**Kick-off: saree-clad greeter robot**

Our hire department needs a wheeled greeter robot, dressed in a saree, for hotel lobbies, polling stations and exhibitions. It drives up to visitors, turns its face to them, offers a tray and talks through a tablet on its chest. With the tray off, it offers a hand. An operator drives it by phone. We will build 40 a year.

- **Size:** 1.15 to 1.45 m tall and at most 700 mm wide. It turns round within 1.2 m, with the tray 0.75 to 1.0 m above the floor.
- **Mass:** at most 30 kg, for two people to lift into a van.
- **Tray:** 2 kg on our serving trays, which are 424 x 274 x 28 mm, weigh 0.65 kg and have pierced, sloping sides. The tray stays up with the power off. A hand leaning on it must not break the arms.
- **Tablet:** our standard one, 242 x 150 x 8.5 mm.
- **Head:** turns at least 45° each way.
- **Driving:** 0.4 to 0.6 m/s, over 5 mm square edges and up 1:12 ramps.
- **Power:** 4 hours at an average of 50 W, from a 25.6 V pack that suits our 29.2 V, 3 A chargers.
- **Stopping:** a latching emergency stop within reach of staff behind it. From full speed on a level floor it stops within 0.3 m, and it restarts only on purpose.
- **Visitors:** 50 N rearward on top of the head, or 100 N down on the tablet's top edge, neither breaks it nor tips it over.
- **Climate:** halls up to 40 °C, parked vans up to 60 °C.
- **Care:** the clothes come off by hand for washing. The battery comes out without dismantling the body.
- **Cost:** US$3,500 each for parts and shop work, including one-off tooling spread over the first 40.

---

## A tall body on a narrow base

I set 24 kg as the design mass. A first sum of the pieces gives about 26.8 kg, so I size stability for that plus 2 kg: 28.8 kg, or 283 N. The centre of mass is then about 0.50 m up and 37 mm forward, an estimate to be checked on the scales.

| Choice | Taken | Rejected, and why |
|---|---|---|
| Floor contact | Two driven wheels, four castors | Three contacts: even 320 mm out, at the width limit, the triangle's edges lie only 160 mm from the middle. My front castors touch at 196 mm or more |
| Lower body | Cloth over a wire former | Rigid shells: more large pieces to print and paint, and harder access |
| Shoulder drive | Self-locking worm | Spur gear motor: needs a brake, or drops the tray without power |
| Plastic shells | Printed | Moulded: 24 kinds at a guessed $3,000 a tool come to $1,800 a robot in the first year |

The wheels stand 510 mm apart and the castor stems on 150 x 440 mm. Driving forward, the front castors trail to 196 mm ahead of the axis. The moment that keeps the rear castors down is 283 N x 0.16 m, less the driven wheels' 128 N x 0.176 m: 23 N m. That allows 23 / (28.8 x 0.50) = 1.6 m/s² of braking, so the controller ramps at 0.5 m/s².

## Keeping grip over an edge

With six wheels, a rigid drive would lose contact on an uneven floor. Each drive therefore hangs on a swing arm, hinged 50 mm off the middle. Its two springs give 2 x 35 N x 158/205 = 54 N at the wheel, and the drive's own weight brings this to about 64 N. The wheel can drop 205 mm x sin 3° = 11 mm.

At a friction of 0.6 the two tyres pull 77 N. The 1:12 ramp takes 283/12 = 24 N. The front castors carry about 104 N, and a 5 mm edge takes 104 x 18.7/32.5 = 60 N. A 150 mm wheel at 60 rpm gives 0.47 m/s. Each wheel runs in its own two bearings, and an Oldham coupling passes only torque from the gearbox.

## A tray that stays up without power

The tray's middle is 319 mm ahead of the shoulders. With the load centred, each shoulder carries about 5.3 N m, including the arm. With all 2 kg over one forearm, no further forward than the tray's middle, it is 8.4 N m.

The worm motor's 3.5 N m can't lift that directly, so a 17:46 spur stage follows: 3.5 x 46/17 x 0.9 = 8.5 N m.

A locked worm would pass a visitor's weight straight into the teeth. The large gear therefore sits in a friction clutch: 2 faces x 0.3 x 830 N x 25 mm = 12.5 N m. About 32 N more on the loaded tray's front rim makes both clutches slip. The arms then sink 10° onto stop pins.

Upper arm and forearm share one 5 mm aluminium plate, which fixes the elbow. The tray rests against a lug on each forearm, with a peg in its pierced rear wall and two releasable ties. With the tray off, the arms lift 60°. With it on, its rim works a switch that blocks lifting, because the rim would otherwise rise into the tablet's bracket.

| Axis | Needs | Has |
|---|---|---|
| Wheel, each | 0.9 N m on the ramp, 2.9 at tyre slip | 4 N m rated, 6 peak |
| Shoulder, each | 5.3 N m, or 8.4 with the load over one forearm | 8.5 N m rated, clutch 12.5 |
| Neck | well under 0.1 N m to turn a 0.9 kg head | 1 N m rated |

The clutch hub's 4 mm spring pin takes 12.5 N m / 12 mm = 1.04 kN on each shear plane, against 5.6 kN.

## A frame inside the clothes

A 40 mm square tube with a 1.5 mm wall carries the upper body. With 50 N on the head, its weakest section, at the lower cable hole, sees 54 N m over about 1.9 cm³: 28 MPa.

A steel shelf reaches out through the chest to the tablet's bracket. With 100 N on the tablet's top edge, the shelf bends at the cross beam: 100 N x 151 mm / 144 mm³ = 105 MPa, against 235 MPa yield.

The head stands on a hollow spindle in two 25 x 37 x 7 bearings. A hobby servo turns it 1:1 from in front, which leaves the middle free for the eyes' lead.

Six 5 mm ribs and three hoops carry the skirt. The hem reaches 312 mm from the axis.

## What each family is made of

At 40 a year, flat and bent sheet, turned pieces and prints need no moulds or press tools.

| Pieces | Material | Process | Effect on shape |
|---|---|---|---|
| Chassis, arm spines, neck deck, stay plates | aluminium 5052-H32, 3 and 5 mm | laser | flat |
| Base cover | aluminium 5052-H32, 1.5 mm | laser, fold, weld | one star of ten petals |
| Tablet bracket | aluminium 5052-H32, 3 mm | laser, bend | two bends |
| Swing arms, yokes, motor brackets, cheeks | steel S235, 3 mm | laser, bend | inside radius 3 mm |
| Column, torso frame | steel S235 | saw, laser, weld | square tube and flat plates |
| Skirt former | steel S235 | bend, laser, weld | 5 mm rod, with a flat ring and flat feet |
| Housings, wheel hubs, spindle | aluminium 6061-T6 | turn | round, bearing seats concentric |
| Shoulder pivots, pinions | steel C45 | turn; pinions hobbed | round |
| Shoulder gears, clutch hubs | aluminium 7075-T6 | turn; gears hobbed | round |
| Neck gears | acetal | turn, hob | round |
| Shells, hands, holders | ABS | filament printing; visible ones painted | mostly 3 mm walls |
| Face panel | acrylic | laser | flat |
| Clothes | polyester fabric | laser, sew | cut flat; heat seals the edges |

PLA prints more easily than ABS, but softens near the 60 °C of a parked van.

## Power, stop and leads

A 12 Ah lithium iron phosphate pack holds 25.6 x 12 = 307 Wh, or 6.1 hours at 50 W. It sits behind the column, to offset the tray.

The stop button stands on a box behind the upper back and is pressed down: pressed forward, about 23 N would lift the rear castors if the wheels are blocked. It drops a relay that feeds all five drives. Only a separate reset button restores it. At a stop, the wheel motors are switched onto 56 ohm resistors, which brake with 1.1 N m each at full speed: 2 x 1.1 / 0.075 = 29 N. The stopping distance is about 28.8 x 0.47² / 29 = 0.22 m.

On a ramp, the resistors alone would let a stopped robot roll down at about 0.47 x 24 / 29 = 0.39 m/s. Each wheel motor therefore has a spring-closed brake behind it. Without power it holds 2 N m at the wheel, where the ramp takes 24 N x 0.075 m / 2 = 0.9 N m. A timer closes it 1 s after every stop, even if the robot still rolls. Closing on a rolling robot, the two pull up to 2 x 2 / 0.075 = 53 N, and 53 N x 0.50 m = 27 N m lifts the rear castors against their 23 N m. Before release they must be made to grip more gently. How far they pitch the robot forward on the way down, or when the main switch is turned off at full speed, is to be tested. A parked robot has to be driven or lifted, not pushed.

The left wheel's encoder inputs have no pull-ups, so the motors have encoders that drive their 3.3 V signals high themselves.

One eight-core loom rises in the column and parts at a plug under the waist. Rubber grommets protect it where it passes through plate. The eyes' lead has slack for the head's turn.

Motors, servo, castors, wheels, bearings, couplings, battery, switches, tablet and tray are bought.

## Building it, and getting back in

Column, drives and castors go onto the chassis first, then battery and control board. The base cover and skirt former drop over the column. Drum and torso frame follow. Each shoulder is built on its cheek at the bench, with its arm, and screwed to the beam from outside. Then come neck, torso shells, clothes, head, tablet and tray.

For washing, the cord is untied, the sash unpinned and the waistband pulled open. With the skirt off, four M6 screws, the two M4 screws between torso shells and drum, and the loom's plug release the whole upper body. The battery comes out through the cover's 420 mm opening after four strap screws.

## Check against the brief

| Target | Verdict |
|---|---|
| Height; width | Met: 1,289 mm; about 625 mm over the hem |
| Turning within 1.2 m | Met: about 960 mm, swept by the tray's corners |
| Tray height | Met: 876 mm |
| Mass up to 30 kg | 24 kg intended, about 26.8 kg estimated; to be weighed |
| 2 kg, held without power | Holding met by calculation with the load centred, or equally far forward over one forearm: 8.4 N m against 12.5, or 9.7 with worn linings. Lifting the latter isn't shown: it has only 0.1 N m to spare, on an assumed gear efficiency. All of it at a front corner takes up to 8.4 + 19.6 x 0.12 = 10.8 N m and slips worn linings, so the clutch needs stronger springs; to be tested there too |
| Hand leaning on the tray | To be tested; the clutches slip, but the tray then slopes 10°. About 23 N m / 0.23 m = 100 N on its lowered front rim lifts the rear castors; if further sums show it going over, the front castors must move forward |
| Our tray and tablet | Met in the drawing: 5 mm pegs in 7 mm piercings, and a 242.6 x 150.6 mm recess, whose print is to be tried with a tablet |
| Head 45° | Met: 60° |
| Speed | Met: 0.47 m/s |
| Driven by phone | Not shown: the board has a radio controller, but the phone's side is still to be worked out |
| 5 mm edge, 1:12 ramp | To be tested; 60 N and 24 N against 77 N |
| 4 hours; charger | To be tested; 6.1 hours nominal; pack suits the charger |
| Stop within 0.3 m, restart on purpose | To be tested; about 0.22 m, separate reset |
| 50 N on the head | **Missed** with the tray off or empty and the wheels blocked, as they are by the brakes whenever it is parked: without the tray it tips at about 257 N x 0.204 m / 1.278 m = 41 N or less, with it empty at about 263 N x 0.212 m / 1.278 m = 44 N or less. Even full, 283 N x 0.233 m / 1.278 m = 52 N leaves almost nothing for tilting. Before release, the rear castors must move back by at least 50 x 1.278 / 257 - 0.204 = 0.045 m, plus what tilting on the wheel springs costs, still to be worked out; base and skirt grow longer, not wider. Head strength to be tested |
| 100 N on the tablet | To be tested; the load stays behind the front castors' contacts |
| 40 °C halls, 60 °C vans | To be tested, above all the wheel drivers and the stored battery |
| Clothes and battery | Met in layout; battery removal to be tried |
| $3,500 | Not costed; parts, shop work and tooling must be added up before release. Printed shells, the cloth lower body and the hobby servo serve it |

Three more weak spots stay open. A square sill of 8 mm needs a threshold ramp. The set screw's seat, with its drill point, goes about 4 mm deep into the wheel hub's 12 mm shaft end, whose strength there is to be tested. The base cover isn't tied to the circuit's ground, and needs a bonding lead. The model doesn't have the stronger clutch springs, the gentler brakes or the longer base yet: its rear castors are still too far forward.

design.py (build123d, millimetres) builds the pieces and their assembly, and ends with product, the parts list, where each made piece names the folder of its shop programs. Its other words: bodies: what moves as one, the first standing still; joins: how the copies of a body hold; joints: a tree, each at 0 in the pose drawn; loose: taken away before the rest moves; stops: copies that meet at the end of a range; couples: gears, screws, belts and cables; rolls: how it runs on the floor; springs: their two ends; cables: drawn only; order: each copy with the way it comes from, and how far; show: about six seconds of the product at work; along: threaded on before the wire is fixed; carries: the load of its use; yearly: how many are made in a year; spec: the ratings, loads, sizes and flows of such a product; drives: what moves each axis; tools: tool points with their payload. Part 1 of 5:

FILE: design.py
"""Saree-clad greeter robot: two driven wheels, a turning head, two swinging arms that carry a tray, and a tablet on the chest.

The body's axis is z, the robot faces -y and its left is +x.
"""

import functools
import math
from bisect import bisect
from itertools import accumulate

from build123d import *


SIDES = (1, -1)  # left, right
CLEAR = {3: 3.4, 4: 4.5, 5: 5.5, 6: 6.6, 8: 9, 10: 10.5}  # clearance holes
PITCH = {3: 0.5, 4: 0.7, 5: 0.8, 6: 1, 8: 1.25, 10: 1.5}
PILOT = {2.2: 1.7, 2.9: 2.3, 3.5: 2.8}  # holes for tapping screws in plastic
CIRCLIP = {12: (11.5, 1.1, 1), 15: (14.3, 1.1, 1), 25: (23.9, 1.3, 1.2)}  # DIN 471 by shaft: the groove's diameter and width, the ring's thickness
INSERT_L = {3: 5, 4: 6}  # heat-set inserts, d + 1 across
CLINCH_HOLE, CLINCH_BODY = {4: 5.4, 5: 6.4, 6: 8.7}, {4: (7.9, 2), 5: (8.7, 2), 6: (11, 4)}  # self-clinching nuts; across, high
WALL = 3  # printed shells
PLATE_T = 3  # plate of drives and frame
SHEET_T = 2  # steel sheet of the lighter brackets
BOARD_T = 1.6

# Base cover: ten facets, an upright wall and a sloping shoulder
FACETS = 10
BASE_R = 290  # to a facet
BASE_LOW, BASE_KNEE = 25, 105
BASE_TOP, BASE_TOP_R = 185, 258  # under the skirt
COVER_T, COVER_BEND, COVER_SEAM = 1.5, 2, 0.4
COVER_OPENING = 420  # with the skirt lifted, battery and board come out through it
RANGER_Z, RANGER_PITCH, RANGER_CAN, RANGER_CAN_L = 68, 33, 16, 12
RANGER_Y = -275.5  # front of its board
RANGER_HOLES, RANGER_FOOT = (54, 18), (50, -271)
PANEL_Z, PANEL_SIZE, PANEL_WINDOW, PANEL_HOLES = 66, (128, 58), (96, 38), (112, 40)  # at the rear, between the castors
SWITCH_X, RESET_X, SOCKET_X, FUSE_X = 34, 10, -12, -34

# Chassis. It stands on six wheels: four castors as far out as they can swivel, and the drive wheels at its two widest
# corners, under the loaded robot's centre of mass. Nothing else comes within 25 of the floor.
# The tyres grip with 77 N: enough for a square edge of 6, a sill of 13 with a 1:2 bevel, and a 1:12 ramp.
CHASSIS_Z, CHASSIS_T, CHASSIS_R = 100, 5, 285  # as high as a castor; to a facet
CHASSIS_TOP = CHASSIS_Z + CHASSIS_T
CASTOR_GRID, CASTOR_D, CASTOR_W, CASTOR_TRAIL, CASTOR_STEM = (150, 440), 75, 25, 24, 25
LEAD_HOLES = [(26, 252), (-26, 252), (26, -252)]  # grommets for the rear panel's and the ranger's leads
BATTERY, BATTERY_Y = (272, 68, 78), 98  # 8S2P lithium iron phosphate
CRADLE_T, CRADLE_L, CRADLE_LIP, CRADLE_HOLES = 1.5, 326, 20, (306, 24)
STRAP_W, BATTERY_PLAY, PAD_T = 44, 0.3, 3  # the pad is 4 thick before it is squeezed
PILLAR_R, PILLAR_D, RIBS = 230, 12, 6
CONTROL_SIZE, CONTROL_Y, CONTROL_RISE = (220, 100), -118, 10
CONTROL_HOLES = [(x, y) for x in (-104, 104) for y in (-44, 44)] + [(0, 44), (0, -44)]
CONTROL_PLUGS = {"battery": (-91, 41), "right wheel": (-26, 41), "loom": (16, 41), "left wheel": (76, 41), "reset": (102, 8), "ranger": (24, -44), "charger": (-102, -24)}

# Drives, as distances from the body's middle
TRACK, WHEEL_D, WHEEL_W, WHEEL_WEB, RIM_D = 510, 150, 26, 5, 126
AXLE_Y, AXLE_Z = -20, WHEEL_D / 2
DRIVE_D, DRIVE_GEAR, DRIVE_CAN, DRIVE_ENCODER = 42, 50, 67, 44  # the last with the parking brake, 30 long
DRIVE_SHAFT, DRIVE_FLAT, DRIVE_OUT, DRIVE_BOSS, DRIVE_PCD, DRIVE_DEEP = 8, 7, 22, 25, 32, 8
MOTOR_X = 184  # the gearbox's face
BRACKET_W, BRACKET_FOOT, BRACKET_HOLES = 70, 146, (16, 54, 162)
COUPLING_X, COUPLING_D, COUPLING_L, COUPLING_GRIP = 194, 32, 33, 12
AXLE_BEARING, AXLE_END, AXLE_SEAT = (15, 28, 7), 12, (5.1, 2.6)  # 6902; the end in the coupling, and the seat of its set screw
AXLE_HOUSING, AXLE_FLANGE, AXLE_FLANGE_T, AXLE_PCD = 36, 58, 6, 48
HUB_FLANGE, HUB_T, HUB_PILOT, HUB_PCD = 45, 6, 16, 33
SWING_Z, SWING_W, SWING_WALL, SWING_EAR, SWING_RANGE = 40, 80, 231, 34, (-0.35, 3)  # the wheel drops 11 mm
HINGE_X, HINGE_Z, HINGE_PIN, HINGE_PIN_L, HINGE_HOLE, YOKE_W, YOKE_HOLES = 50, 66, 8, 10, 6.1, 30, 36
HINGE_FLANGE_T, HINGE_PLAY = 1, 0.8  # the bushes' flanges, and the end play between the two bent channels
GUIDE_AT, GUIDE_D, GUIDE_HEAD, GUIDE_DROP, BUMP_D, BUMP_BORE, BUMP_GAP = (208, 28), 10, 18, 8.8, 16, 9.5, 1
SPRING_WIRE, SPRING_D, SPRING_COILS, SPRING_FREE = 1.6, 20, 12, 96  # 35 N each: a wheel bears 64 N on a level floor, 52 N at full drop

# Column, waist and skirt former
COLUMN, TUBE_WALL, FOOT_SIZE, FOOT_T, FOOT_HOLES = 40, 1.5, 120, 4, (44, 100)
LOOM_Z, LOOM_OUT_Z, LOOM_HOLE, LOOM_BORE = 205, 600, 20, 15
PLUG_AT, PLUG_THREAD, PLUG_FRONT, PLUG_BACK, PLUG_L, PLUG_PASS = (0, 36), 16, 11.5, 12, 39, 23  # GX16: the loom parts under the waist
WAIST_Z, WAIST_ARM, WAIST_HOLES, WAIST_PCD = 724, 22, 80, 164
ROD, ROD_BEND, WELD_SINK = 5, 10, 0.03
RIB_LINE = [(246, BASE_TOP + 0.5), (246, 296), (188, 535), (131, 678), (96, 712), (96, WAIST_Z + SHEET_T - 0.5)]  # radius, height
HOOP_AT = [(0, 0.9), (1, 0.95), (2, 0.93)]  # which stretch of the rib, and how far along it
RING_D, RING_BORE = 204, 146
DRUM_R, DRUM_RIM_R, DRUM_TOP, DRUM_FLOOR = 103, 110, 786, 4
SPIGOT_R, SPIGOT_FLAT, SPIGOT_TOP, SPIGOT_SCREW_Z = 104, 103, 806, 797

# Clothes, of polyester: the laser seals their edges. Skirt, drape and braid are each one length of cloth, and are sewn to the waistband.
# They open from waist to hem behind the left hip: with the cord untied and the band's tape pulled apart, they come off without a tool.
CLOTH_T, LACE_T, BROCADE_T = 1, 0.5, 0.5
CREASE_R, CLIP, HEM, HEM_CLIP = 0.5, 0.5, 12, 1.5  # the hem is turned in and stitched, and clipped at each crease
# The wide side of a pleat: its distance from the axis, height, bend, and how far its valley and its crest are moved round; straight between the hoops
SKIRT = [(302, 96, 0, 62, 31), (197, 535, 2, 22, 11), (139, 682, 40, 4.5, 7.5), (103.5, 714, CREASE_R, 3, 12.5), (103.5, 746, 0, 4, 12)]
PLEATS, PLEAT_CREST, PLEAT_VALLEY = 20, 16, 40  # the radii of a pleat's two folds
DART_UNDER, SKIRT_LEAN = 11, 2.4
WRAP_AT, WRAP_UNDER, WRAP_VALLEY, WRAP_SHORT = 57, 50, (25, 3), 0.07  # the opening in degrees; its underlay, which ends above the base's corners
# The sash's lower end rounds the right hip: distance, height, bend, and how far the two sides of a dart are moved round
DRAPE = [(276, 255, 0, 0, 0), (204, 535, 20, 0, 0), (146, 683, 6, 6, 9), (108, 719, CREASE_R, 9, 0), (108, 746, 0, 1, 0)]
DRAPE_FROM, DRAPE_STEP, DRAPE_LAP, DRAPE_EDGE = 100, 20, 10, (683, 535, 385, 290, 255, 290, 385, 535, 683)  # degrees; the edge's height at each crease
BRAID_IN, BRAID_W, BRAID_PITCH, BRAID_HOLE, BRAID_END = 14, 26, 18, (14, 9), 12
BAND_R, BAND_LOW, CORD_D, CORD_Z, KNOT_AT = DRUM_RIM_R, WAIST_Z + 1, 7, 723, -71
BAND_FROM, BAND_LAP, TAPE = 45, 27, (46, 50, 1.5)  # degrees; length, width and closed thickness of the hook-and-loop tape in the lap
BEAD_D, BEADS, NECKLACE_R = 12, 27, 49.5
SASH_BEND = 12
SASH = [(-111.6, 778, -44, 44), (-111.6, 788, -40, 48), (-122.5, 842, 8, 98), (-124.5, 900, 54, 144), (-116, 956, 58, 148), (-97, 1010, 60, 150), (-73, 1058, 62, 150), (-52, 1076.5, 62, 148),
        (57, 1076.5, 62, 148), (77, 1060, 62, 148), (93, 1000, 58, 142), (105, 880, 12, 96), (111.6, 790, -40, 44), (111.6, 778, -42, 42)]  # y, z, from x, to x
LACE_IN, LACE_W, LACE_PITCH, LACE_WAVE, LACE_SLIT = 2, 36, 25, 3, 1.5

# Torso: height, half width, front, back, fullness
TORSO = [(DRUM_TOP, 110, -110, 110, 2), (830, 129, -118, 106, 2.5), (880, 140, -122, 102, 3.2), (940, 147, -116, 96, 4), (1000, 150, -98, 90, 4.5), (1045, 150, -77, 80, 4.5), (1064, 148, -64, 70, 4.5), (1076, 138, -48, 54, 4.5)]
TORSO_TOP, TORSO_SCREWS = TORSO[-1][0], (112, 44)
FLANGE_SIZE, TUBE, POST_X, BEAM_Z = 104, 20, 24, 910
SHELF_Z, SHELF_W, SHELF_Y, TONGUE_W, SHELF_SCREWS = BEAM_Z + TUBE / 2, 96, (-160, -100, 78), 76, (60, 18, -143)
SHELF_LOOM, LEAD_WINDOW = (0, 60), (11, 38, 24)  # the loom's grommet; x, width and height of a hole in the chest behind the tablet
TORSO_BOARD_SIZE, TORSO_BOARD_Y, TORSO_BOARD_RISE = (124, 120), -20, 10
TORSO_BOARD_HOLES = [(x, y) for x in (-40, 40) for y in (-54, 46)]
TORSO_PLUGS = {"loom": (0, 30), "left motor": (26, 54), "right motor": (-26, 54), "left sensor": (56, 32), "right sensor": (-56, 32), "stop": (-53, 53), "servo": (56, -36), "eyes": (56, 50),
               "speaker": (-54, -52), "tablet": (19, -48.5), "sound": (3, -52.5), "limit": (-16, -55)}
SPEAKER_AT, SPEAKER_W, SPEAKER_HOLES = (-42, -94, 868), 78, 63
STOP_AT, STOP_HOLE, STOP_BOX = (-60, 118, 1004), 22.3, (48, 58, 56)  # on top of a box behind the back: pressed forward, it could tip the robot

# Shoulders, as distances from the body's middle
SHOULDER_Z, SHOULDER_RANGE = 1022, (-10, 60)
CHEEK_X, CHEEK_W, CHEEK_LOW, CHEEK_LIP, DECK_Z = 92, 66, 894, 123, 1060
CHEEK_OUT, BEAM_X = CHEEK_X + PLATE_T, CHEEK_X - PLATE_T
BEAM_HOLES = (50, 16)
GEAR_M, GEAR_TEETH, PINION_TEETH, BACKLASH = 1.5, 46, 17, 0.1
GEAR_CENTRES = GEAR_M * (GEAR_TEETH + PINION_TEETH) / 2
GEAR_FROM, GEAR_TO, GEAR_PIN_X, GEAR_PIN_L = 75.5, 83.5, 80, 32
CLUTCH_D, CLUTCH_SEAT, CLUTCH_PCD, CLUTCH_DOWEL, DOWEL_HOLE, LINING_T = 62, 36, 29, (3, 10), 3.1, 1.5
DISC_D, DISC_BORE, DISC_T, DISC_FREE, DISC_SQUEEZE, DISCS = 25, 12.2, 0.9, 1.6, 0.5, 4  # DIN 2093 B 25 in series, each squeezed to 830 N
PIVOT_D, PIVOT_PLAY, PIVOT_END, PIVOT_FLANGE, PIVOT_HOLES, PIVOT_SET_X = 12, 0.04, 56, 40, 20, 59
BUSH_D, BUSH_L, BUSH_FLANGE, BUSH_T = 18, 12, 24, 3
BOSS_D, BOSS_SPIGOT, BOSS_FLANGE, BOSS_T, BOSS_END, BOSS_PCD = 34, 25, 52, 8, 143, 40
REST_PIN, REST_HOLE, REST_R, REST_W, REST_DEEP = (5, 20), 4.98, 15.5, 6, 4.5  # the arm's down stop: a pin in the pivot, and a notch in the boss
WORM_BOX, WORM_END, WORM_MOTOR, WORM_MOTOR_L, WORM_HOLES = (58, 40, 33), 18, 31.5, 52, (48, 30, -11)
WORM_SHAFT, WORM_FLAT, WORM_OUT, WORM_DEEP, WORM_BOSS = 8, 7, 15, 6, 13
PINION_HUB_D, PINION_END, PINION_SET_X, PINION_BORE_L, JOURNAL_D = 20, 91.5, 87.5, 13, 8
STAY_L, STAY_HOLES = 20, (30, 52)  # standoffs round the pinion
STAY_X = CHEEK_X - STAY_L
POT_X, POT_SHAFT, POT_OUT, POT_FLAT = 49, 6, 15, 4.5
TETHER_T, TETHER_W, TETHER_STEP = 0.5, 18, 25

# Arms, as (y, z) from the shoulder's axis
ARM_LEAN = 43
ARM_IN, LID_T, SPINE_T, ARM_EDGE = 155, 4, 5, 5
SPINE_X = ARM_IN + LID_T
ARM_CAP, ARM_SHOULDER = (-42, 26, 172), (-8, 32, 207)  # along the arm, half depth, outer x
ELBOW_IN, ELBOW_OUT, ELBOW_X, ELBOW_EDGE = (-165, -146), (-158, -206), 199, 0.6
WRIST_Y, WRIST_LOW, WRIST_X = -325, -183, 196
ARM_TOP = ELBOW_IN[1]
ARM_SLOT, ARM_PORT = (188, -2, 22, 5), (14, -18, 5)  # x, along, length, width; along, off the middle, diameter
UPPER_SCREWS, FORE_SCREWS, HAND_SCREWS = (40, 120, 195), (-190, -255), (-300, -315)
PALM = [(0, 36, -181, -148), (16, 42, -179, -151), (38, 60, -175, -154), (56, 63, -172, -155)]  # from the wrist, width, bottom, top
HAND_X, FINGER_R = 177, 7
FINGERS = [(-23, 84), (-8, 94), (8, 98), (23, 93)]  # off the hand's middle, tip from the wrist
THUMB = [(12, 22, -165), (33, 38, -162), (41, 58, -153)]
TRAY_SIZE, TRAY_H, TRAY_FLARE, TRAY_T, TRAY_Y, TRAY_PITCH = (424, 274), 28, 13, 0.6, -319, 12
TRAY_Z = SHOULDER_Z + ARM_TOP
TRAY_RIM, TRAY_PEG = 2, (174, 9, 5, 7)  # the rim's overhang; x, height, diameter and length of a peg in the last piercing of the rear wall
LUG_H, LUG_TOP, LUG_FOOT, LUG_X = 16, 6, 24, 182  # the stop behind the tray
TIE_Y, TIE_D, TIE_WAY = -277, 2, (2.6, 2.4)  # a post of the tray's side wall; the channel across the forearm

# Tablet and its case
CASE_AT, CASE_LEAN, CASE_SIZE, CASE_R, CASE_DEEP = (0, -202, 1000), 27, (262, 172), 9, 18
BEZEL_T, BACK_T, CASE_SCREWS = 2.5, 4, (232, 160)
CASE_SLOT = (4.4, 3.6)  # under the screws' heads, pointing at the middle: back and bezel may shrink unlike
WINDOW, NOTCH, CAMERA_X, CAMERA_D = (208, 134), (10, 30), 111, 15
TABLET, TABLET_X, DISPLAY = (242, 150, 8.5), -4, (207, 129)  # 9.6 inch, 16:10
VESA, VESA_W = 75, 100  # VESA MIS-D 75
USB_Y, JACK_Y, PLUG_ROOM, KEYS = 0, 50, 16, [(-92, 16), (-58, 30)]  # the tablet's sockets; its power and volume keys as x and length
MICROPHONE = (124, 30, 3)  # x, y, diameter
BRACKET_KNEE, BRACKET_LOW = -162, 14  # its bends: y, and how far below the VESA holes; they keep it 25 from the tray's rim, a finger's room
LIMIT_AT, LIMIT_TILT, LIMIT_HOLES, LIMIT_SCREWS = (-58.5, -143.5, 914.3), 7, 9.5, (-44, 12)  # the switch that the tray's rim works

# Neck
DECK_TOP, DECK_SCREWS = DECK_Z + PLATE_T, (223, 40)
NECK_RANGE, NECK_STOP, NECK_STOP_R = 60, 65, 34
COLLAR_D, COLLAR_TOP, COLLAR_SCREW_R, NECK_D = 84, 1102, 38, 76
BEARING, BEARING_GRIP = (25, 37, 7), 0.02  # 6805, in an N7 seat
HOUSING_D, HOUSING_FLANGE, HOUSING_T, HOUSING_TOP, HOUSING_PCD = 45, 65, 6, 1094, 56
SPINDLE_BORE, SPINDLE_SEAT, SPINDLE_FLANGE, SPINDLE_PCD, SPINDLE_TOP = 12, 22, 50, 38, 1103
NECK_M, NECK_TEETH, NECK_GEAR_Z, NECK_GEAR_T, NECK_HUB_D, NECK_HUB_TOP, NECK_SET_Z = 1, 40, 1036, 8, 32, 1054, 1049
SERVO_Y, SERVO_HORN_TOP, SERVO_PCD = -NECK_M * NECK_TEETH, 17, 14
SERVO_Z = NECK_GEAR_Z - SERVO_HORN_TOP
SERVO_CASE, SERVO_MID, SERVO_HOLES, SERVO_EAR_T, SERVO_LEGS = (40.4, 20), -10.1, (49.5, 10), 2.5, (-45, 29)

# Head
HEAD_W, HEAD_LOW, HEAD_TOP, HEAD_R, HEAD_FRONT, HEAD_EDGE = 162, 1123, 1289, 40, -76, 11
HEAD_STEP, CAP_Y, CAP_STEP, HEAD_BACK, CAP_EDGE = 11, 46, 3, 80, 18
FACE, FACE_R, FACE_Z, FACE_T = (134, 132), 29, 1210, 3
EYE, EYE_R, EYE_X, EYE_Z, PUPIL, PUPIL_DROP = (22, 33), 7, 36, 1226, (8, 12), 3
EAR_D, EAR_T, EAR_Y, EAR_Z, EAR_SLOT, EAR_SLOTS = 82, 4, 6, 1202, (9, 2), (11, 24)
FACE_BACK = HEAD_FRONT + FACE_T + WALL  # inside of the front wall
EYE_BOARD, EYE_SCREW, EYE_PLUG, MASK_L = (30, 54), 22.5, 9.5, 12
HEAD_SCREWS = [(x, z) for x in (-58, 58) for z in (1152, 1252)]
FRAME_BOSS, FRAME_TOP, FRAME_Y, FRAME_T = 56, 1132, -26, 6
FRAME_SCREWS = [(x, z) for x in (-24, 24) for z in (1160, 1186)]

LOW, HIGH = (Align.CENTER, Align.CENTER, Align.MIN), (Align.CENTER, Align.CENTER, Align.MAX)
UP, DOWN, FRONT, BACK, LEFT, RIGHT = (0, 0, 1), (0, 0, -1), (0, -1, 0), (0, 1, 0), (1, 0, 0), (-1, 0, 0)


def sin(degrees):
    return math.sin(math.radians(degrees))


def cos(degrees):
    return math.cos(math.radians(degrees))


def tan(degrees):
    return math.tan(math.radians(degrees))


def between(a, b, share):
    return a + (b - a) * share


def grid(wide, deep, x=0, y=0):
    """Four points on a rectangle about (x, y)."""
    return [(x + i * wide / 2, y + j * deep / 2) for i in (-1, 1) for j in (-1, 1)]


def ring(diameter, count=4, start=45):
    """Points on a bolt circle."""
    return [(diameter / 2 * cos(start + 360 * k / count), diameter / 2 * sin(start + 360 * k / count)) for k in range(count)]


def facing(origin, way, across=None):
    """A place whose z points along way."""
    return Location(Plane(origin, x_dir=across or (LEFT if abs(way[0]) < 0.5 else UP), z_dir=way))


def bore(places, diameter, depth):
    """Holes that go down from each place, against its z."""
    with Locations(*places):
        Cylinder(diameter / 2, depth, align=HIGH, mode=Mode.SUBTRACT)


def blind(places, diameter, depth):
    """Holes that end in the drill's point."""
    bore(places, diameter, depth)
    with Locations(*[place * Pos(0, 0, -depth) for place in places]):
        Cone(0, diameter / 2, 0.3 * diameter, align=HIGH, mode=Mode.SUBTRACT)


def boss(places, diameter, height):
    """Round bosses whose top is at each place."""
    with Locations(*places):
        Cylinder(diameter / 2, height, align=HIGH)


def set_holes(diameter, z):
    """For a hub's two set screws: one on the shaft's flat, one square to it."""
    return [facing((diameter / 2, 0, z), LEFT), facing((0, diameter / 2, z), BACK)]


def lathe_section(outside, inside=()):
    """Half section of a turned piece, from its outer and inner contours as (radius, z), both with z rising."""
    inside = inside or [(0, outside[0][1]), (0, outside[-1][1])]
    return Face(Wire.make_polygon([(r, 0, z) for r, z in [*outside, *inside[::-1]]]))


def stepped(steps, edge=0.5, hollow=False):
    """A contour through steps (diameter, from z, to z), with every outer corner chamfered as a lead-in."""
    way, points = (-1 if hollow else 1), []
    for k, (d, low, high) in enumerate(steps):
        free = [not 0 <= n < len(steps) or way * (d - steps[n][0]) > 2 * edge for n in (k - 1, k + 1)]
        points += [(d / 2 - way * edge, low), (d / 2, low + edge)] if free[0] else [(d / 2, low)]
        points += [(d / 2, high - edge), (d / 2 - way * edge, high)] if free[1] else [(d / 2, high)]
    return points


def clip_groove(shaft, top):
    """Cuts a circlip's groove, from z = top down."""
    groove, wide, _ = CIRCLIP[shaft]
    revolve(lathe_section([(shaft / 2 + 1, top - wide), (shaft / 2 + 1, top)], [(groove / 2, top - wide), (groove / 2, top)]), Axis.Z, mode=Mode.SUBTRACT)


def gear_outline(module, teeth, z):
    """Involute teeth of 20 degrees, the first on +x."""
    pitch = module * teeth / 2
    base, tip, root = pitch * cos(20), pitch + module, pitch - 1.25 * module
    involute = lambda r: math.tan(a := math.acos(min(base / r, 1))) - a
    half = lambda r: (math.pi * module / 2 - BACKLASH) / (2 * pitch) + involute(pitch) - involute(r)
    start, edges = max(base, root + 0.25 * module), []
    foot = half(start) + 0.2 * module / root
    for k in range(teeth):
        at = lambda r, a: Vector(r * math.cos(a + math.tau * k / teeth), r * math.sin(a + math.tau * k / teeth), z)
        for s in (-1, 1):
            edges.append(Edge.make_line(at(root, s * foot), at(start, s * half(start))))
            edges.append(Edge.make_three_point_arc(*(at(r, s * half(r)) for r in (start, pitch, tip))))
        edges.append(Edge.make_three_point_arc(at(tip, -half(tip)), at(tip, 0), at(tip, half(tip))))
        edges.append(Edge.make_three_point_arc(at(root, foot), at(root, math.pi / teeth), at(root, math.tau / teeth - foot)))
    return Face(Wire(edges))


def flats(line, thickness, radius):
    """What stays straight of a line (y, z) when each of its corners is bent to the inside radius: start, end and the sheet's normal."""
    points = [Vector(0, y, z) for y, z in line]
    ways = [(b - a).normalized() for a, b in zip(points, points[1:])]
    used = [0, *((radius + thickness / 2) * math.tan(math.radians(u.get_angle(v)) / 2) for u, v in zip(ways, ways[1:])), 0]
    return [(points[k] + w * used[k], points[k + 1] - w * used[k + 1], Vector(1, 0, 0).cross(w)) for k, w in enumerate(ways)]


def bent(line, thickness, radius, spans, lift=0):
    """A bent sheet whose middle follows the line (y, z), or lies lift beside it. spans: its width, or (from x, to x) at each point of the line."""
    spans = spans if isinstance(spans, list) else [(-spans / 2, spans / 2)] * len(line)
    legs, x, under, over = flats(line, thickness, radius), Vector(1, 0, 0), lift - thickness / 2, lift + thickness / 2
    with BuildPart() as sheet:
        for k, (a, b, n) in enumerate(legs):
            corners = [a + x * spans[k][0], a + x * spans[k][1], b + x * spans[k + 1][1], b + x * spans[k + 1][0]]
            extrude(Face(Wire.make_polygon([c + n * under for c in corners])), thickness, dir=n)
            if k + 1 < len(legs):
                (c, _, m), (low, high) = legs[k + 1], spans[k + 1]
                arcs = [Edge.make_tangent_arc(b + n * h + x * low, b - a, c + m * h + x * low) for h in (under, over)]
                extrude(Face(Wire([*arcs, *(Edge.make_line(arcs[0] @ u, arcs[1] @ u) for u in (0, 1))])), high - low, dir=x)
    return sheet.part


def corners(part, thickness):
    """The sharp corners of a sheet's outline."""
    return part.edges().filter_by(GeomType.LINE).filter_by(lambda e: abs(e.length - thickness) < 1e-4)


def eased(rows, count):
    """Rows at even steps, on curves that pass through the given ones and never overshoot them."""
    steps = [math.hypot(b[0] - a[0], max(abs(v - u) for u, v in zip(a[1:], b[1:]))) for a, b in zip(rows, rows[1:])]
    rates = [[(v - u) / h for u, v in zip(a, b)] for a, b, h in zip(rows, rows[1:], steps)]
    slopes = [rates[0], *([2 * p * q / (p + q) if p * q > 0 else 0 for p, q in zip(a, b)] for a, b in zip(rates, rates[1:])), rates[-1]]
    out = []
    for i in range(count):
        s, k = i * sum(steps) / (count - 1), 0
        while k < len(steps) - 1 and s > steps[k]:
            s, k = s - steps[k], k + 1
        t, h = s / steps[k], steps[k]
        out.append([(1 + 2 * t) * (1 - t) ** 2 * a + t * (1 - t) ** 2 * h * p + t * t * (3 - 2 * t) * b + t * t * (t - 1) * h * q for a, b, p, q in zip(rows[k], rows[k + 1], slopes[k], slopes[k + 1])])
    return out


def slope(rows, k, column):
    """How much wider than its thickness a wall is, measured level, where that column leans at row k."""
    a, b = rows[max(k - 1, 0)], rows[min(k + 1, len(rows) - 1)]
    return math.hypot(1, (b[column] - a[column]) / (b[0] - a[0]))


# ---------------------------------------------------------------- base

PILLARS = ring(2 * PILLAR_R, RIBS, 180 / RIBS)
CASTOR_FEET = grid(*CASTOR_GRID)
COLUMN_FEET = grid(*FOOT_HOLES)
YOKE_FEET = grid(2 * HINGE_X, YOKE_HOLES, 0, AXLE_Y)
GUIDE_FEET = grid(2 * GUIDE_AT[0], 2 * GUIDE_AT[1], 0, AXLE_Y)
CRADLE_FEET = grid(*CRADLE_HOLES, 0, BATTERY_Y)
RANGER_FEET = [(s * RANGER_FOOT[0], RANGER_FOOT[1]) for s in SIDES]
CONTROL_FEET = [(x, y + CONTROL_Y) for x, y in CONTROL_HOLES]
REAR_WALL = Plane((0, BASE_R, PANEL_Z), LEFT, BACK)


def make_chassis():
    """Carries everything else"""
    with BuildPart() as chassis:
        with BuildSketch() as plan:
            RegularPolygon(CHASSIS_R, FACETS, major_radius=False)
            with Locations((0, AXLE_Y)), PolarLocations(SWING_WALL - 3, 2):
                Rectangle(WHEEL_D, WHEEL_D + 2, align=(Align.MIN, Align.CENTER), mode=Mode.SUBTRACT)
            fillet(plan.vertices(), 8)
            for places, size in (([(-135, AXLE_Y), (135, AXLE_Y)], (90, 84)), (grid(124, 236), (90, 68)), (grid(330, 340), (66, 60)), ([(0, -192), (0, 192)], (110, 40))):
                with Locations(*places):
                    RectangleRounded(*size, 16, mode=Mode.SUBTRACT)
        extrude(amount=CHASSIS_T)
        for places, d in ((COLUMN_FEET, CLEAR[8]), (CASTOR_FEET, CLEAR[10]), (PILLARS + GUIDE_FEET, CLEAR[5]), (YOKE_FEET, CLEAR[6]), (CONTROL_FEET, 3),
                          (RANGER_FEET, CLINCH_HOLE[4]), (CRADLE_FEET, CLINCH_HOLE[5]), (LEAD_HOLES, LOOM_HOLE)):
            with Locations(*places):
                Hole(d / 2)
    return chassis.part


def make_base_cover():
    """One blank of ten petals, each folded twice. Their seams are welded and ground flush, but drawn as hairlines"""
    half, spread = COVER_T / 2, math.tan(math.pi / FACETS)
    line = [(BASE_TOP_R - 10, BASE_TOP - half), (BASE_TOP_R - half, BASE_TOP - half), (BASE_R - half, BASE_KNEE), (BASE_R - half, BASE_LOW)]
    top, shoulder, wall = flats(line, COVER_T, COVER_BEND)
    widths = [y * spread - COVER_SEAM for y in (top[1].Y, top[1].Y, BASE_R - COVER_T - 0.3, BASE_R - COVER_T - 0.3)]
    petal = bent(line, COVER_T, COVER_BEND, [(-w, w) for w in widths])
    with BuildPart() as cover:
        with BuildSketch(Plane.XY.offset(BASE_TOP - COVER_T)):
            RegularPolygon(top[1].Y - 2, FACETS, major_radius=False)
            Circle(COVER_OPENING / 2, mode=Mode.SUBTRACT)
        extrude(amount=COVER_T)
        with PolarLocations(0, FACETS):
            add(petal)
        bore([(x, y, BASE_TOP) for x, y in PILLARS], CLEAR[5], COVER_T)
        bore([facing((s * RANGER_PITCH / 2, -BASE_R, RANGER_Z), FRONT) for s in SIDES], RANGER_CAN + 1.5, COVER_T)
        with BuildSketch(REAR_WALL):
            RectangleRounded(*PANEL_WINDOW, 5)
            with GridLocations(*PANEL_HOLES, 2, 2):
                Circle(CLINCH_HOLE[4] / 2)
        extrude(amount=-COVER_T, mode=Mode.SUBTRACT)
    return cover.part


def make_rear_panel():
    with BuildPart() as panel:
        with BuildSketch():
            RectangleRounded(*PANEL_SIZE, 6)
            for places, d in ((grid(*PANEL_HOLES), CLEAR[4]), ([(SWITCH_X, 0)], 23), ([(RESET_X, 0), (SOCKET_X, 0), (FUSE_X, 0)], 12.2)):
                with Locations(*places):
                    Circle(d / 2, mode=Mode.SUBTRACT)
        extrude(amount=SHEET_T)
    return panel.part


def make_battery_cradle():
    side, low = (BATTERY[1] + CRADLE_T) / 2 + BATTERY_PLAY, CRADLE_T / 2
    with BuildPart() as cradle:
        add(bent([(-side, CRADLE_LIP), (-side, low), (side, low), (side, CRADLE_LIP)], CRADLE_T, CRADLE_T, CRADLE_L))
        fillet(corners(cradle, CRADLE_T), 4)
        with Locations(*grid(*CRADLE_HOLES)):
            Hole(CLEAR[5] / 2)
    return cradle.part


def make_battery_strap():
    leg, low = (BATTERY[0] + CRADLE_T) / 2 + BATTERY_PLAY, CRADLE_T / 2
    top = BATTERY[2] + PAD_T + low
    with BuildPart() as strap:
        add(bent([(-CRADLE_L / 2, low), (-leg, low), (-leg, top), (leg, top), (leg, low), (CRADLE_L / 2, low)], CRADLE_T, CRADLE_T, STRAP_W))
        fillet(corners(strap, CRADLE_T), 4)
        bore([(x, y, CRADLE_T) for y, x in grid(*CRADLE_HOLES)], CLEAR[5], CRADLE_T)
    return strap.part


def foam_pad(wide, deep):
    with BuildPart() as pad:
        with BuildSketch():
            RectangleRounded(wide, deep, 5)
        extrude(amount=PAD_T + 1)
    return pad.part


def make_battery_pad():
    return foam_pad(BATTERY[0] - 30, STRAP_W - 4)


PILLAR_L, PILLAR_THREAD = BASE_TOP - COVER_T - CHASSIS_TOP, 18


def make_pillar():
    with BuildPart() as pillar:
        Cylinder(PILLAR_D / 2, PILLAR_L, align=LOW)
        bore([(0, 0, PILLAR_L), facing((0, 0, 0), DOWN)], 5, PILLAR_THREAD)
    return pillar.part


RANGER_POSTS = [facing((x, RANGER_Y, z), BACK) for x, z in grid(*RANGER_HOLES, 0, CHASSIS_Z - RANGER_Z)[::3]]
RANGER_FOOT_T = 5


def make_ranger_holder():
    """Hangs under the chassis, and holds the two transducers just behind the holes of the front facet"""
    front, middle, reach = RANGER_Y - 9.5, CHASSIS_Z - RANGER_Z, RANGER_FOOT[0] + 8
    with BuildPart() as holder:
        with BuildSketch(Plane.XZ.offset(-front)):
            Polygon((-reach, 0), (reach, 0), (reach, 10), (34, middle + 15), (-34, middle + 15), (-reach, 10), align=None)
        extrude(amount=-7.5)
        with Locations(*[(x, front, 0) for x, _ in RANGER_FEET]):
            Box(16, 21, RANGER_FOOT_T, align=(Align.CENTER, Align.MIN, Align.MIN))
        boss(RANGER_POSTS, 6, 3)
        bore(RANGER_POSTS, PILOT[2.9], 9.5)
        bore([facing((s * RANGER_PITCH / 2, front, middle), FRONT) for s in SIDES], RANGER_CAN + 0.6, 10)
        bore([(x, y, RANGER_FOOT_T) for x, y in RANGER_FEET], CLEAR[4], RANGER_FOOT_T)
    return holder.part


def bare_board(size, holes):
    with BuildPart() as board:
        with BuildSketch():
            RectangleRounded(*size, 3)
            with Locations(*holes):
                Circle(1.6, mode=Mode.SUBTRACT)
        extrude(amount=BOARD_T)
    return board.part


def make_control_board():
    """Radio controller, stop circuit, fuses, two wheel drivers with their brake relays, the parking brakes' timer, and the 5 V converter."""
    return bare_board(CONTROL_SIZE, CONTROL_HOLES)


# ---------------------------------------------------------------- drives: outward is +y on sheet pieces, +z on turned ones

# Each drive hangs on a swing arm. Two springs keep its wheel on the floor, and two sleeves stop the body from leaning on it.
# The wheel runs in bearings of its own, and the gearbox gives it only torque, through an Oldham coupling.
SWING_TOP = SWING_Z + PLATE_T
MOTOR_FEET = [(x, y) for y, x in grid(*BRACKET_HOLES)]
GUIDES = [(s * GUIDE_AT[1], GUIDE_AT[0]) for s in SIDES]
YOKE_NUTS = [(s * YOKE_HOLES / 2, HINGE_X) for s in SIDES]
GEARBOX_SCREWS = [facing((x, MOTOR_X + PLATE_T, AXLE_Z + z), BACK) for x, z in ring(DRIVE_PCD)]
AXLE_SCREWS = [facing((x, SWING_WALL + PLATE_T, AXLE_Z + z), BACK) for x, z in ring(AXLE_PCD)]
YOKE_IN = SWING_EAR + HINGE_FLANGE_T + HINGE_PLAY / 2


def on_hinge(across):
    return [facing((s * across, HINGE_X, HINGE_Z), (s, 0, 0)) for s in SIDES]


def hinge_channel(outside, web, tip, wide):
    """A U across the hinge: the middle of its web lies at the height web, and its legs end at tip."""
    leg = outside - PLATE_T / 2
    with Locations(Location((0, HINGE_X, 0), (0, 0, 90))):
        add(bent([(-leg, tip), (-leg, web), (leg, web), (leg, tip)], PLATE_T, PLATE_T, wide))


def make_swing_arm():
    floor, wall, neck, ear = SWING_Z + PLATE_T / 2, SWING_WALL + PLATE_T / 2, SWING_EAR - 2 * PLATE_T, 12
    with BuildPart() as arm:
        add(bent([(HINGE_X - ear, floor), (wall, floor), (wall, AXLE_Z + 22)], PLATE_T, PLATE_T, SWING_W))
        with BuildSketch(Plane.XY.offset(SWING_Z)):
            Polygon((neck, 0), (SWING_W / 2, 0), (SWING_W / 2, BRACKET_FOOT), (neck, BRACKET_FOOT - 20), align=None)
            mirror(about=Plane.YZ)
            with Locations((0, (HINGE_X + BRACKET_FOOT) / 2)):
                RectangleRounded(24, 70, 10)
            with Locations(*[(x, y + 0.7) for x, y in GUIDES]):
                SlotOverall(GUIDE_D + 3, GUIDE_D + 1, rotation=90)
        extrude(amount=PLATE_T, mode=Mode.SUBTRACT)
        hinge_channel(SWING_EAR, floor, HINGE_Z + ear, 2 * ear)
        fillet(corners(arm, PLATE_T).filter_by_position(Axis.Z, HINGE_Z, CHASSIS_Z), 6)
        bore([(x, y, SWING_TOP) for x, y in MOTOR_FEET], CLINCH_HOLE[5], PLATE_T)
        bore([facing((0, SWING_WALL + PLATE_T, AXLE_Z), BACK)], AXLE_HOUSING + 0.2, PLATE_T)
        bore(AXLE_SCREWS, CLEAR[4], PLATE_T)
        bore(on_hinge(SWING_EAR), HINGE_HOLE, PLATE_T)
    return arm.part


def make_hinge_yoke():
    with BuildPart() as yoke:
        hinge_channel(YOKE_IN + PLATE_T, CHASSIS_Z - PLATE_T / 2, HINGE_Z - 12, YOKE_W)
        fillet(corners(yoke, PLATE_T), 8)
        bore([(x, y, CHASSIS_Z) for x, y in YOKE_NUTS], CLINCH_HOLE[6], PLATE_T)
        bore(on_hinge(YOKE_IN + PLATE_T), HINGE_PIN + 2, PLATE_T)
    return yoke.part


def make_motor_bracket():
    foot, face = SWING_TOP + PLATE_T / 2, MOTOR_X + PLATE_T
    with BuildPart() as bracket:
        add(bent([(BRACKET_FOOT, foot), (face - PLATE_T / 2, foot), (face - PLATE_T / 2, AXLE_Z + DRIVE_D / 2)], PLATE_T, PLATE_T, BRACKET_W))
        fillet(corners(bracket, PLATE_T), 6)
        bore([(x, y, SWING_TOP + PLATE_T) for x, y in MOTOR_FEET], CLEAR[5], PLATE_T)
        bore([facing((0, face, AXLE_Z), BACK)], DRIVE_BOSS + 0.2, PLATE_T)
        bore(GEARBOX_SCREWS, CLEAR[4], PLATE_T)
    return bracket.part


def bearing_seats(bearing, low, high):
    """A bore with a seat at each end, and a shoulder for the outer rings between them."""
    _, outer, wide = bearing
    return stepped([(outer - BEARING_GRIP, low, low + wide), (outer - 3, low + wide, high - wide), (outer - BEARING_GRIP, high - wide, high)], 0.3, hollow=True)


AXLE_FLANGE_X = SWING_WALL + PLATE_T + AXLE_FLANGE_T
AXLE_OUTSIDE = stepped([(AXLE_HOUSING, SWING_WALL, SWING_WALL + PLATE_T), (AXLE_FLANGE, SWING_WALL + PLATE_T, AXLE_FLANGE_X), (AXLE_HOUSING, AXLE_FLANGE_X, TRACK / 2)])
AXLE_INSIDE = bearing_seats(AXLE_BEARING, SWING_WALL, TRACK / 2)


def make_axle_housing():
    with BuildPart() as housing:
        revolve(lathe_section(AXLE_OUTSIDE, AXLE_INSIDE), Axis.Z)
        bore([(x, y, AXLE_FLANGE_X) for x, y in ring(AXLE_PCD)], 4, AXLE_FLANGE_T)
    return housing.part


HUB_START, HUB_FACE = COUPLING_X + COUPLING_L - COUPLING_GRIP, (TRACK + WHEEL_W) / 2 - WHEEL_WEB
MOTOR_SET_X, HUB_SET_X = COUPLING_X + COUPLING_GRIP / 2, HUB_START + COUPLING_GRIP / 2
HUB_OUTSIDE = stepped([(AXLE_END - 0.03, HUB_START, SWING_WALL - 3), (AXLE_BEARING[0], SWING_WALL - 3, TRACK / 2), (AXLE_BEARING[0] + 3, TRACK / 2, HUB_FACE - HUB_T), (HUB_FLANGE, HUB_FACE - HUB_T, HUB_FACE), (HUB_PILOT - 0.1, HUB_FACE, HUB_FACE + 4)])
HUB_SEAT = set_holes(AXLE_END, HUB_SET_X)[:1]


def make_wheel_hub():
    """Flange and axle in one."""
    with BuildPart() as hub:
        revolve(lathe_section(HUB_OUTSIDE), Axis.Z)
        clip_groove(AXLE_BEARING[0], SWING_WALL)
        bore([(x, y, HUB_FACE) for x, y in ring(HUB_PCD)], 5, HUB_T)
        blind(HUB_SEAT, *AXLE_SEAT)
    return hub.part


GUIDE_LOW, GUIDE_THREAD = SWING_Z - GUIDE_DROP, 16
GUIDE_OUTSIDE = stepped([(GUIDE_HEAD, GUIDE_LOW - 5, GUIDE_LOW), (GUIDE_D, GUIDE_LOW, CHASSIS_Z)])


def make_spring_guide():
    """Its head ends the swing arm's drop."""
    with BuildPart() as guide:
        revolve(lathe_section(GUIDE_OUTSIDE), Axis.Z)
        bore([(0, 0, CHASSIS_Z)], 5, GUIDE_THREAD)
    return guide.part


SPRING_L = CHASSIS_Z - SWING_TOP


def make_wheel_spring():
    with BuildPart() as spring:
        Cylinder(SPRING_D / 2, SPRING_L, align=LOW)
        Hole(SPRING_D / 2 - SPRING_WIRE)
    return spring.part


# ---------------------------------------------------------------- column, waist and skirt former

COLUMN_Z = CHASSIS_TOP + FOOT_T
COLUMN_L = WAIST_Z - PLATE_T - COLUMN_Z
COLUMN_HOLES = [facing((0, -COLUMN / 2, LOOM_Z), FRONT), facing((0, COLUMN / 2, LOOM_OUT_Z), BACK)]
WAIST_SCREWS = grid(WAIST_HOLES, WAIST_HOLES)
DRUM_SCREWS = ring(WAIST_PCD, 3, 30)
GUSSET = (36, 70)


def square_tube(size, length):
    with BuildPart() as tube:
        with BuildSketch():
            RectangleRounded(size, size, 2 * TUBE_WALL)
            RectangleRounded(size - 2 * TUBE_WALL, size - 2 * TUBE_WALL, TUBE_WALL, mode=Mode.SUBTRACT)
        extrude(amount=length)
    return tube.part


def make_column():
    with BuildPart() as column:
        add(square_tube(COLUMN, COLUMN_L))
        bore([Pos(0, 0, -COLUMN_Z) * place for place in COLUMN_HOLES], LOOM_HOLE, 2 * TUBE_WALL)
    return column.part


def make_column_foot():
    with BuildPart() as foot:
        with BuildSketch():
            RectangleRounded(FOOT_SIZE, FOOT_SIZE, 10)
            with Locations(*COLUMN_FEET):
                Circle(CLEAR[8] / 2, mode=Mode.SUBTRACT)
            with Locations(*YOKE_FEET):
                Circle(CLEAR[6] / 2, mode=Mode.SUBTRACT)
            Circle(12, mode=Mode.SUBTRACT)
        extrude(amount=FOOT_T)
    return foot.part


def make_gusset():
    long, high = GUSSET
    with BuildPart() as gusset:
        with BuildSketch():
            Polygon((6, 0), (long, 0), (long, 6), (6, high), (0, high), (0, 6), align=None)
        extrude(amount=PLATE_T)
    return gusset.part


def make_waist_plate():
    with BuildPart() as plate:
        with BuildSketch() as plan:
            Rectangle(FLANGE_SIZE, FLANGE_SIZE)
            with PolarLocations(WAIST_PCD / 4, len(DRUM_SCREWS), 30):
                Rectangle(WAIST_PCD / 2 + WAIST_ARM, WAIST_ARM)
            fillet(plan.vertices(), 3)
            for places, d in (([PLUG_AT], PLUG_PASS), (WAIST_SCREWS, CLEAR[6]), (DRUM_SCREWS, CLINCH_HOLE[5])):
                with Locations(*places):
                    Circle(d / 2, mode=Mode.SUBTRACT)
        extrude(amount=PLATE_T)
    return plate.part


def make_rib():
    with BuildPart() as rib:
        with BuildLine() as path:
            FilletPolyline(*[(r, 0, z) for r, z in RIB_LINE], radius=ROD_BEND)
        with BuildSketch(Plane.XY.offset(RIB_LINE[0][1])):
            with Locations((RIB_LINE[0][0], 0)):
                Circle(ROD / 2)
        sweep(path=path.wire())
    return rib.part


def hoop_place(k):
    """Radius and height of a hoop that lies against the outside of the ribs."""
    stretch, share = HOOP_AT[k]
    a, b = Vector(RIB_LINE[stretch]), Vector(RIB_LINE[stretch + 1])
    way = (b - a).normalized()
    place = a + (b - a) * share + Vector(way.Y, -way.X) * (ROD - WELD_SINK)
    return place.X, place.Y


def hoop(k):
    with BuildPart() as rod:
        Torus(hoop_place(k)[0], ROD / 2)
    return rod.part


def make_lower_hoop():
    return hoop(0)


def make_middle_hoop():
    return hoop(1)


def make_upper_hoop():
    return hoop(2)


def make_rib_foot():
    reach = RIB_LINE[0][0] - PILLAR_R
    with BuildPart() as foot:
        with BuildSketch():
            with Locations((reach / 2, 0)):
                SlotCenterToCenter(reach, 18)
            Circle(CLEAR[5] / 2, mode=Mode.SUBTRACT)
            with Locations((reach, 0)):
                Circle(ROD / 2 + 0.1, mode=Mode.SUBTRACT)
        extrude(amount=PLATE_T)
    return foot.part


def make_former_ring():
    with BuildPart() as top:
        with BuildSketch():
            Circle(RING_D / 2)
            for places, d in (([(0, 0)], RING_BORE), (ring(2 * RIB_LINE[-1][0], RIBS, 180 / RIBS), ROD + 0.2), (DRUM_SCREWS, CLEAR[5])):
                with Locations(*places):
                    Circle(d / 2, mode=Mode.SUBTRACT)
        extrude(amount=SHEET_T)
    return top.part


DRUM_Z = WAIST_Z + SHEET_T
SPIGOT_SEATS = [facing((0, s * SPIGOT_FLAT, SPIGOT_SCREW_Z), (0, s, 0)) for s in SIDES]

def make_waist_drum():
    """Carries the waistband, and the torso shells on its spigot"""
    outside = [(DRUM_R, DRUM_Z), (DRUM_R, DRUM_TOP - 10), (DRUM_RIM_R, DRUM_TOP - 2), (DRUM_RIM_R, DRUM_TOP), (SPIGOT_R, DRUM_TOP), (SPIGOT_R, SPIGOT_TOP - 1), (SPIGOT_R - 1, SPIGOT_TOP)]
    inside = [(RING_BORE / 2, DRUM_Z), (RING_BORE / 2, DRUM_Z + DRUM_FLOOR), (DRUM_R - WALL, DRUM_Z + DRUM_FLOOR), (DRUM_R - WALL, DRUM_TOP - 12), (SPIGOT_R - WALL, DRUM_TOP - 4), (SPIGOT_R - WALL, SPIGOT_TOP)]
    with BuildPart() as drum:
        revolve(lathe_section(outside, inside), Axis.Z)
        with BuildSketch(Plane.YZ):
            for s in SIDES:
                Polygon(*[(s * y, z) for y, z in ((SPIGOT_FLAT - 1, DRUM_TOP - 6), (SPIGOT_FLAT - 1, SPIGOT_TOP), (SPIGOT_FLAT - 10, SPIGOT_TOP), (SPIGOT_FLAT - 10, DRUM_TOP + 5))], align=None)
        extrude(amount=7, both=True)
        with Locations(*SPIGOT_SEATS):
            Box(2 * (SPIGOT_SCREW_Z - DRUM_TOP), 2 * (SPIGOT_SCREW_Z - DRUM_TOP), 5, align=LOW, mode=Mode.SUBTRACT)
        bore(SPIGOT_SEATS, 5, 10)
        bore([(x, y, DRUM_Z + DRUM_FLOOR) for x, y in DRUM_SCREWS], CLEAR[5], DRUM_FLOOR)
    return drum.part


# ---------------------------------------------------------------- clothes


def sides(corners):
    return list(zip(corners, corners[1:] + corners[:1]))


def normal_of(corners):
    return sum((a.cross(b) for a, b in sides(corners)), Vector()).normalized()


def cloth_panel(corners):
    out = normal_of(corners) * BROCADE_T
    return Solid.extrude(Face(Wire.make_polygon([c - out / 2 for c in corners])), out)


def cloth_fold(start, end, normal, onto, new_normal):
    """The cloth leaves its panel's side from start to end, and curves round until start has come to onto."""
    arcs = [Edge.make_tangent_arc(start + normal * h, (end - start).cross(normal), onto + new_normal * h) for h in (-BROCADE_T / 2, BROCADE_T / 2)]
    return Solid.extrude(Face(Wire([*arcs, *(Edge.make_line(arcs[0] @ u, arcs[1] @ u) for u in (0, 1))])), end - start)


def hem(start, end, normal, left, right):
    """Turned to the inside; its ends follow the panel's sides, which go left and right."""
    rise, step = normal.cross(end - start).normalized(), -normal * (2 * CREASE_R + BROCADE_T)
    corners = [start, end, end + right * HEM / right.dot(rise), start + left * HEM / left.dot(rise)]
    return [cloth_fold(start, end, normal, start + step, -normal), cloth_panel([c + step for c in corners])]


def folded(panels, folds, hems=()):
    """Thin cloth through flat panels, each a list of corners, anticlockwise from outside. folds: the inside radius of each side that two panels share."""
    normals = {side: normal_of(panel) for panel in panels for side in sides(panel)}
    turns = [(panel[k - 2], panel[k - 1], panel[k]) for panel in panels for k in range(len(panel))]
    used, clipped = dict.fromkeys(hems, 0), {}
    for (a, b), radius in folds.items():
        used[a, b] = used[b, a] = (radius + BROCADE_T / 2) * tan(normals[a, b].get_angle(normals[b, a]) / 2)
    for a, b, c in turns:  # where two folds or hems meet, the corner is clipped
        if (a, b) in used and (b, c) in used:
            angle = (a - b).get_angle(c - b)
            for side, own, other in (((b, a), used[a, b], used[b, c]), ((b, c), used[b, c], used[a, b])):
                clipped[side] = max(clipped.get(side, 0), (other + (CLIP if own else HEM_CLIP) + own * cos(angle)) / sin(angle))

    def ends(a, b):
        way = (b - a).normalized()
        return [c + normals[a, b].cross(way) * used[a, b] for c in (a + way * clipped.get((a, b), 0), b - way * clipped.get((b, a), 0))]

    solids = [cloth_panel([c for before, side in sides(sides(panel)) for c in (ends(*side) if side in used else [side[0]] * (before not in used))]) for panel in panels]
    solids += [cloth_fold(*ends(a, b), normals[a, b], ends(b, a)[1], normals[b, a]) for a, b in folds]
    for (before, a, b), (_, _, after) in ((t, u) for t in turns if t[1:] in hems for u in turns if u[:2] == t[1:]):
        solids += hem(*ends(a, b), normals[a, b], before - a, after - b)
    return solids


def on_bell(reach, z, turn, span, side, past=0):
    """The corner on that side of a flat face that looks turn degrees round from +x, or a point so far anticlockwise of it."""
    return Vector(reach / cos(span / 2), 0, z).rotate(Axis.Z, turn + side * span / 2) + Vector(-sin(turn), cos(turn), 0) * past


PLEAT_SPAN, DRAPE_FACES = 360 / PLEATS, len(DRAPE_EDGE) - 1


def pleat_rows(k):
    """Valley and crest of the wide side of pleat k, at each height. The first begins at the opening; past the drape, the top leans further and further out to the band."""
    turn, rows = WRAP_AT + k * PLEAT_SPAN, [list(row) for row in SKIRT]
    if k == 0:
        rows[0][3], rows[1][3] = WRAP_VALLEY
    past = (turn - DRAPE_FROM - DRAPE_FACES * DRAPE_STEP) % 360
    if past < 360 - DRAPE_FACES * DRAPE_STEP - PLEAT_SPAN:
        rows[-1][0] += SKIRT_LEAN * min(past / 100, 1)
    return [(on_bell(r, z, turn, PLEAT_SPAN, -1, valley), on_bell(r, z, turn, PLEAT_SPAN, 1, crest)) for r, z, _, valley, crest in rows]


def make_skirt():
    """One length, pressed into pleats up to the hip. From there darts take it in, lapped and zigzag stitched; 20 of it lie under the waistband."""
    pleats, panels, folds, hems = [pleat_rows(k) for k in range(PLEATS)], [], {}, []
    for k, rows in enumerate(pleats):
        low, (a, b, d, c), *high = [[a, b, d, c] for (a, b), (c, d) in zip(rows, rows[1:])]
        rise = normal_of([a, b, d, c]).cross(b - a).normalized() * CLIP
        panels += [low, [a, b, b + rise, d, c, a + rise + (a - b).normalized() * DART_UNDER * bool(k)], *high]
        folds |= {row: bend for row, (_, _, bend, *_) in zip(rows, SKIRT) if bend}
        hems.append(rows[0])
    for (low, hip, *_), (next_low, next_hip, *_) in zip(pleats, pleats[1:]):  # the narrow sides
        panels.append([low[1], next_low[0], next_hip[0], hip[1]])
        folds |= {(low[1], hip[1]): PLEAT_CREST, (next_low[0], next_hip[0]): PLEAT_VALLEY}
        hems.append((low[1], next_low[0]))
    hip, under = pleats[0][1][0], Vector(sin(WRAP_AT - PLEAT_SPAN), -cos(WRAP_AT - PLEAT_SPAN), 0) * WRAP_UNDER
    low = between(on_bell(*SKIRT[0][:2], WRAP_AT, PLEAT_SPAN, -1, WRAP_VALLEY[1]), hip, WRAP_SHORT)
    panels[0].append(low)
    with BuildPart() as skirt:
        add(folded([*panels, [low, hip, hip + under, low + under]], folds | {(low, hip): PLEAT_VALLEY}, hems))
    return skirt.part


def drape_seam(k, side):
    """Up one side of the drape's face k from its edge: along a crease as far as the next bend, and then along a dart."""
    edge, turn = DRAPE_EDGE[k + (side > 0)], DRAPE_FROM + (k + 0.5) * DRAPE_STEP
    (wide, low, *_), (narrow, hip, *_) = DRAPE[:2]
    rows = [(between(narrow, wide, (hip - edge) / (hip - low)), edge, 0, 0, 0)] * (edge < hip) + [row for row in DRAPE[1:] if row[1] >= edge]
    points = [on_bell(r, z, turn, DRAPE_STEP, side, (n > 1) * (lap if side > 0 else inset)) for n, (r, z, _, inset, lap) in enumerate(rows)]
    return points[:1] * (len(DRAPE) - len(points)) + points


def drape_cut():
    """The drape's panels, folds and hems."""
    panels, folds, hems = [], {}, []
    for k in range(DRAPE_FACES):
        rows = list(zip(drape_seam(k, -1), drape_seam(k, 1)))
        own = [list(dict.fromkeys([a, b, d, c])) for (a, b), (c, d) in zip(rows, rows[1:])]
        if k + 1 < DRAPE_FACES:
            own[-2].insert(2, between(rows[-3][1], rows[-2][1], 0.8) + (rows[-2][1] - rows[-2][0]).normalized() * DRAPE_LAP)
        panels += [panel for panel in own if len(panel) > 2]
        folds |= {row: bend for row, (_, _, bend, *_) in zip(rows, DRAPE) if bend and row != rows[0]}
        folds |= {tuple(dict.fromkeys(drape_seam(k, -1)))[:2]: CREASE_R} if k else {}
        hems.append(rows[0])
    return panels, folds, hems


def make_hip_drape():
    """It leaves the waistband in front, rounds the right hip and goes back under the band behind; lapped darts shape it."""
    with BuildPart() as drape:
        add(folded(*drape_cut()))
    return drape.part


def braid_crossings():
    """Where the braid lies on the drape's folds, from back to front: its near edge, its far edge and its bend."""
    panels, folds, hems = drape_cut()
    normals = {side: normal_of(panel) for panel in panels for side in sides(panel)}
    edge, rows = list(dict.fromkeys([*drape_seam(0, -1)[::-1], *(b for _, b in hems), *drape_seam(DRAPE_FACES - 1, 1)])), []
    for before, a, after in zip(edge, edge[1:], edge[2:]):
        for b in sorted((b for fold in folds if a in fold for b in fold if b != a), key=lambda b: (before - a).get_angle(b - a)):
            way, n, m = (b - a).normalized(), normals[a, b], normals[b, a]
            slant = sin(way.get_angle((a - before).normalized() + (after - a).normalized()))
            far, lift = min((BRAID_IN + BRAID_W) / slant, (b - a).length - 2), (n + m) * BROCADE_T / (1 + n.dot(m))
            rows.append((a + lift + way * (far - BRAID_W / slant), a + lift + way * far, folds.get((a, b), folds.get((b, a))) + BROCADE_T))
    return rows


def lattice(a, c, d, b):
    """Three staggered rows of diamonds in a flat stretch of braid that runs along x from its fold a b to its fold c d."""
    def across(x, share):
        return between(*(between(p, q, (x - p.X) / (q.X - p.X)) for p, q in ((a, c), (b, d))), share)

    long, wide = BRAID_HOLE[0] / 2, BRAID_HOLE[1] / 2 / BRAID_W
    count = int(2 * (c - a).length / BRAID_PITCH)
    centres = [(n * BRAID_PITCH / 2, share) for n in range(-count, count) for share in ((0.25, 0.75) if n % 2 else (0.5,))]
    holes = [[across(x + long, share), across(x, share + wide), across(x - long, share), across(x, share - wide)] for x, share in centres]
    return [hole for hole in holes if all((q - p).normalized().cross(corner - p).Z > 1 for p, q in ((b, a), (c, d)) for corner in hole)]


def make_hip_braid():
    """One strip of open lattice, sewn along the drape's edge; both ends go under the waistband."""
    crossings, up = braid_crossings(), Vector(0, 0, BRAID_END)
    rows = [[p + up for p in crossings[0][:2]], *(row[:2] for row in crossings), [p + up for p in crossings[-1][:2]]]
    panels = [[a, c, d, b] for (a, b), (c, d) in zip(rows, rows[1:])]
    with BuildPart() as braid:
        add(folded(panels, {(near, far): bend for near, far, bend in crossings}))
        for a, c, d, b in panels[1:-1]:
            plane = Plane((a + b + c + d) / 4, c + d - a - b, normal_of([a, c, d, b]))
            with BuildSketch(plane):
                for hole in lattice(*(plane.to_local_coords(corner) for corner in (a, c, d, b))):
                    Polygon(*[(corner.X, corner.Y) for corner in hole], align=None)
            extrude(amount=BROCADE_T, both=True, mode=Mode.SUBTRACT)
    return braid.part


LAP_STEP = CLOTH_T + TAPE[2]


def band_line(lift):
    """The waistband's inside, or a line lift further out: once round from +x, and on over its own start."""
    r, lap_r, flat = BAND_R + lift, BAND_R + LAP_STEP + lift, CLOTH_T
    arc = lambda radius, start, end, centre=(0, 0): Edge.make_circle(radius, Plane(centre), start, end)
    return [arc(r, 0, 270), Edge.make_line((0, -r), (LAP_STEP + flat, -r)), arc(r - flat, 270, 360, (LAP_STEP + flat, -flat)), Edge.make_line((lap_r, -flat), (lap_r, 0)), arc(lap_r, 0, BAND_LAP)]
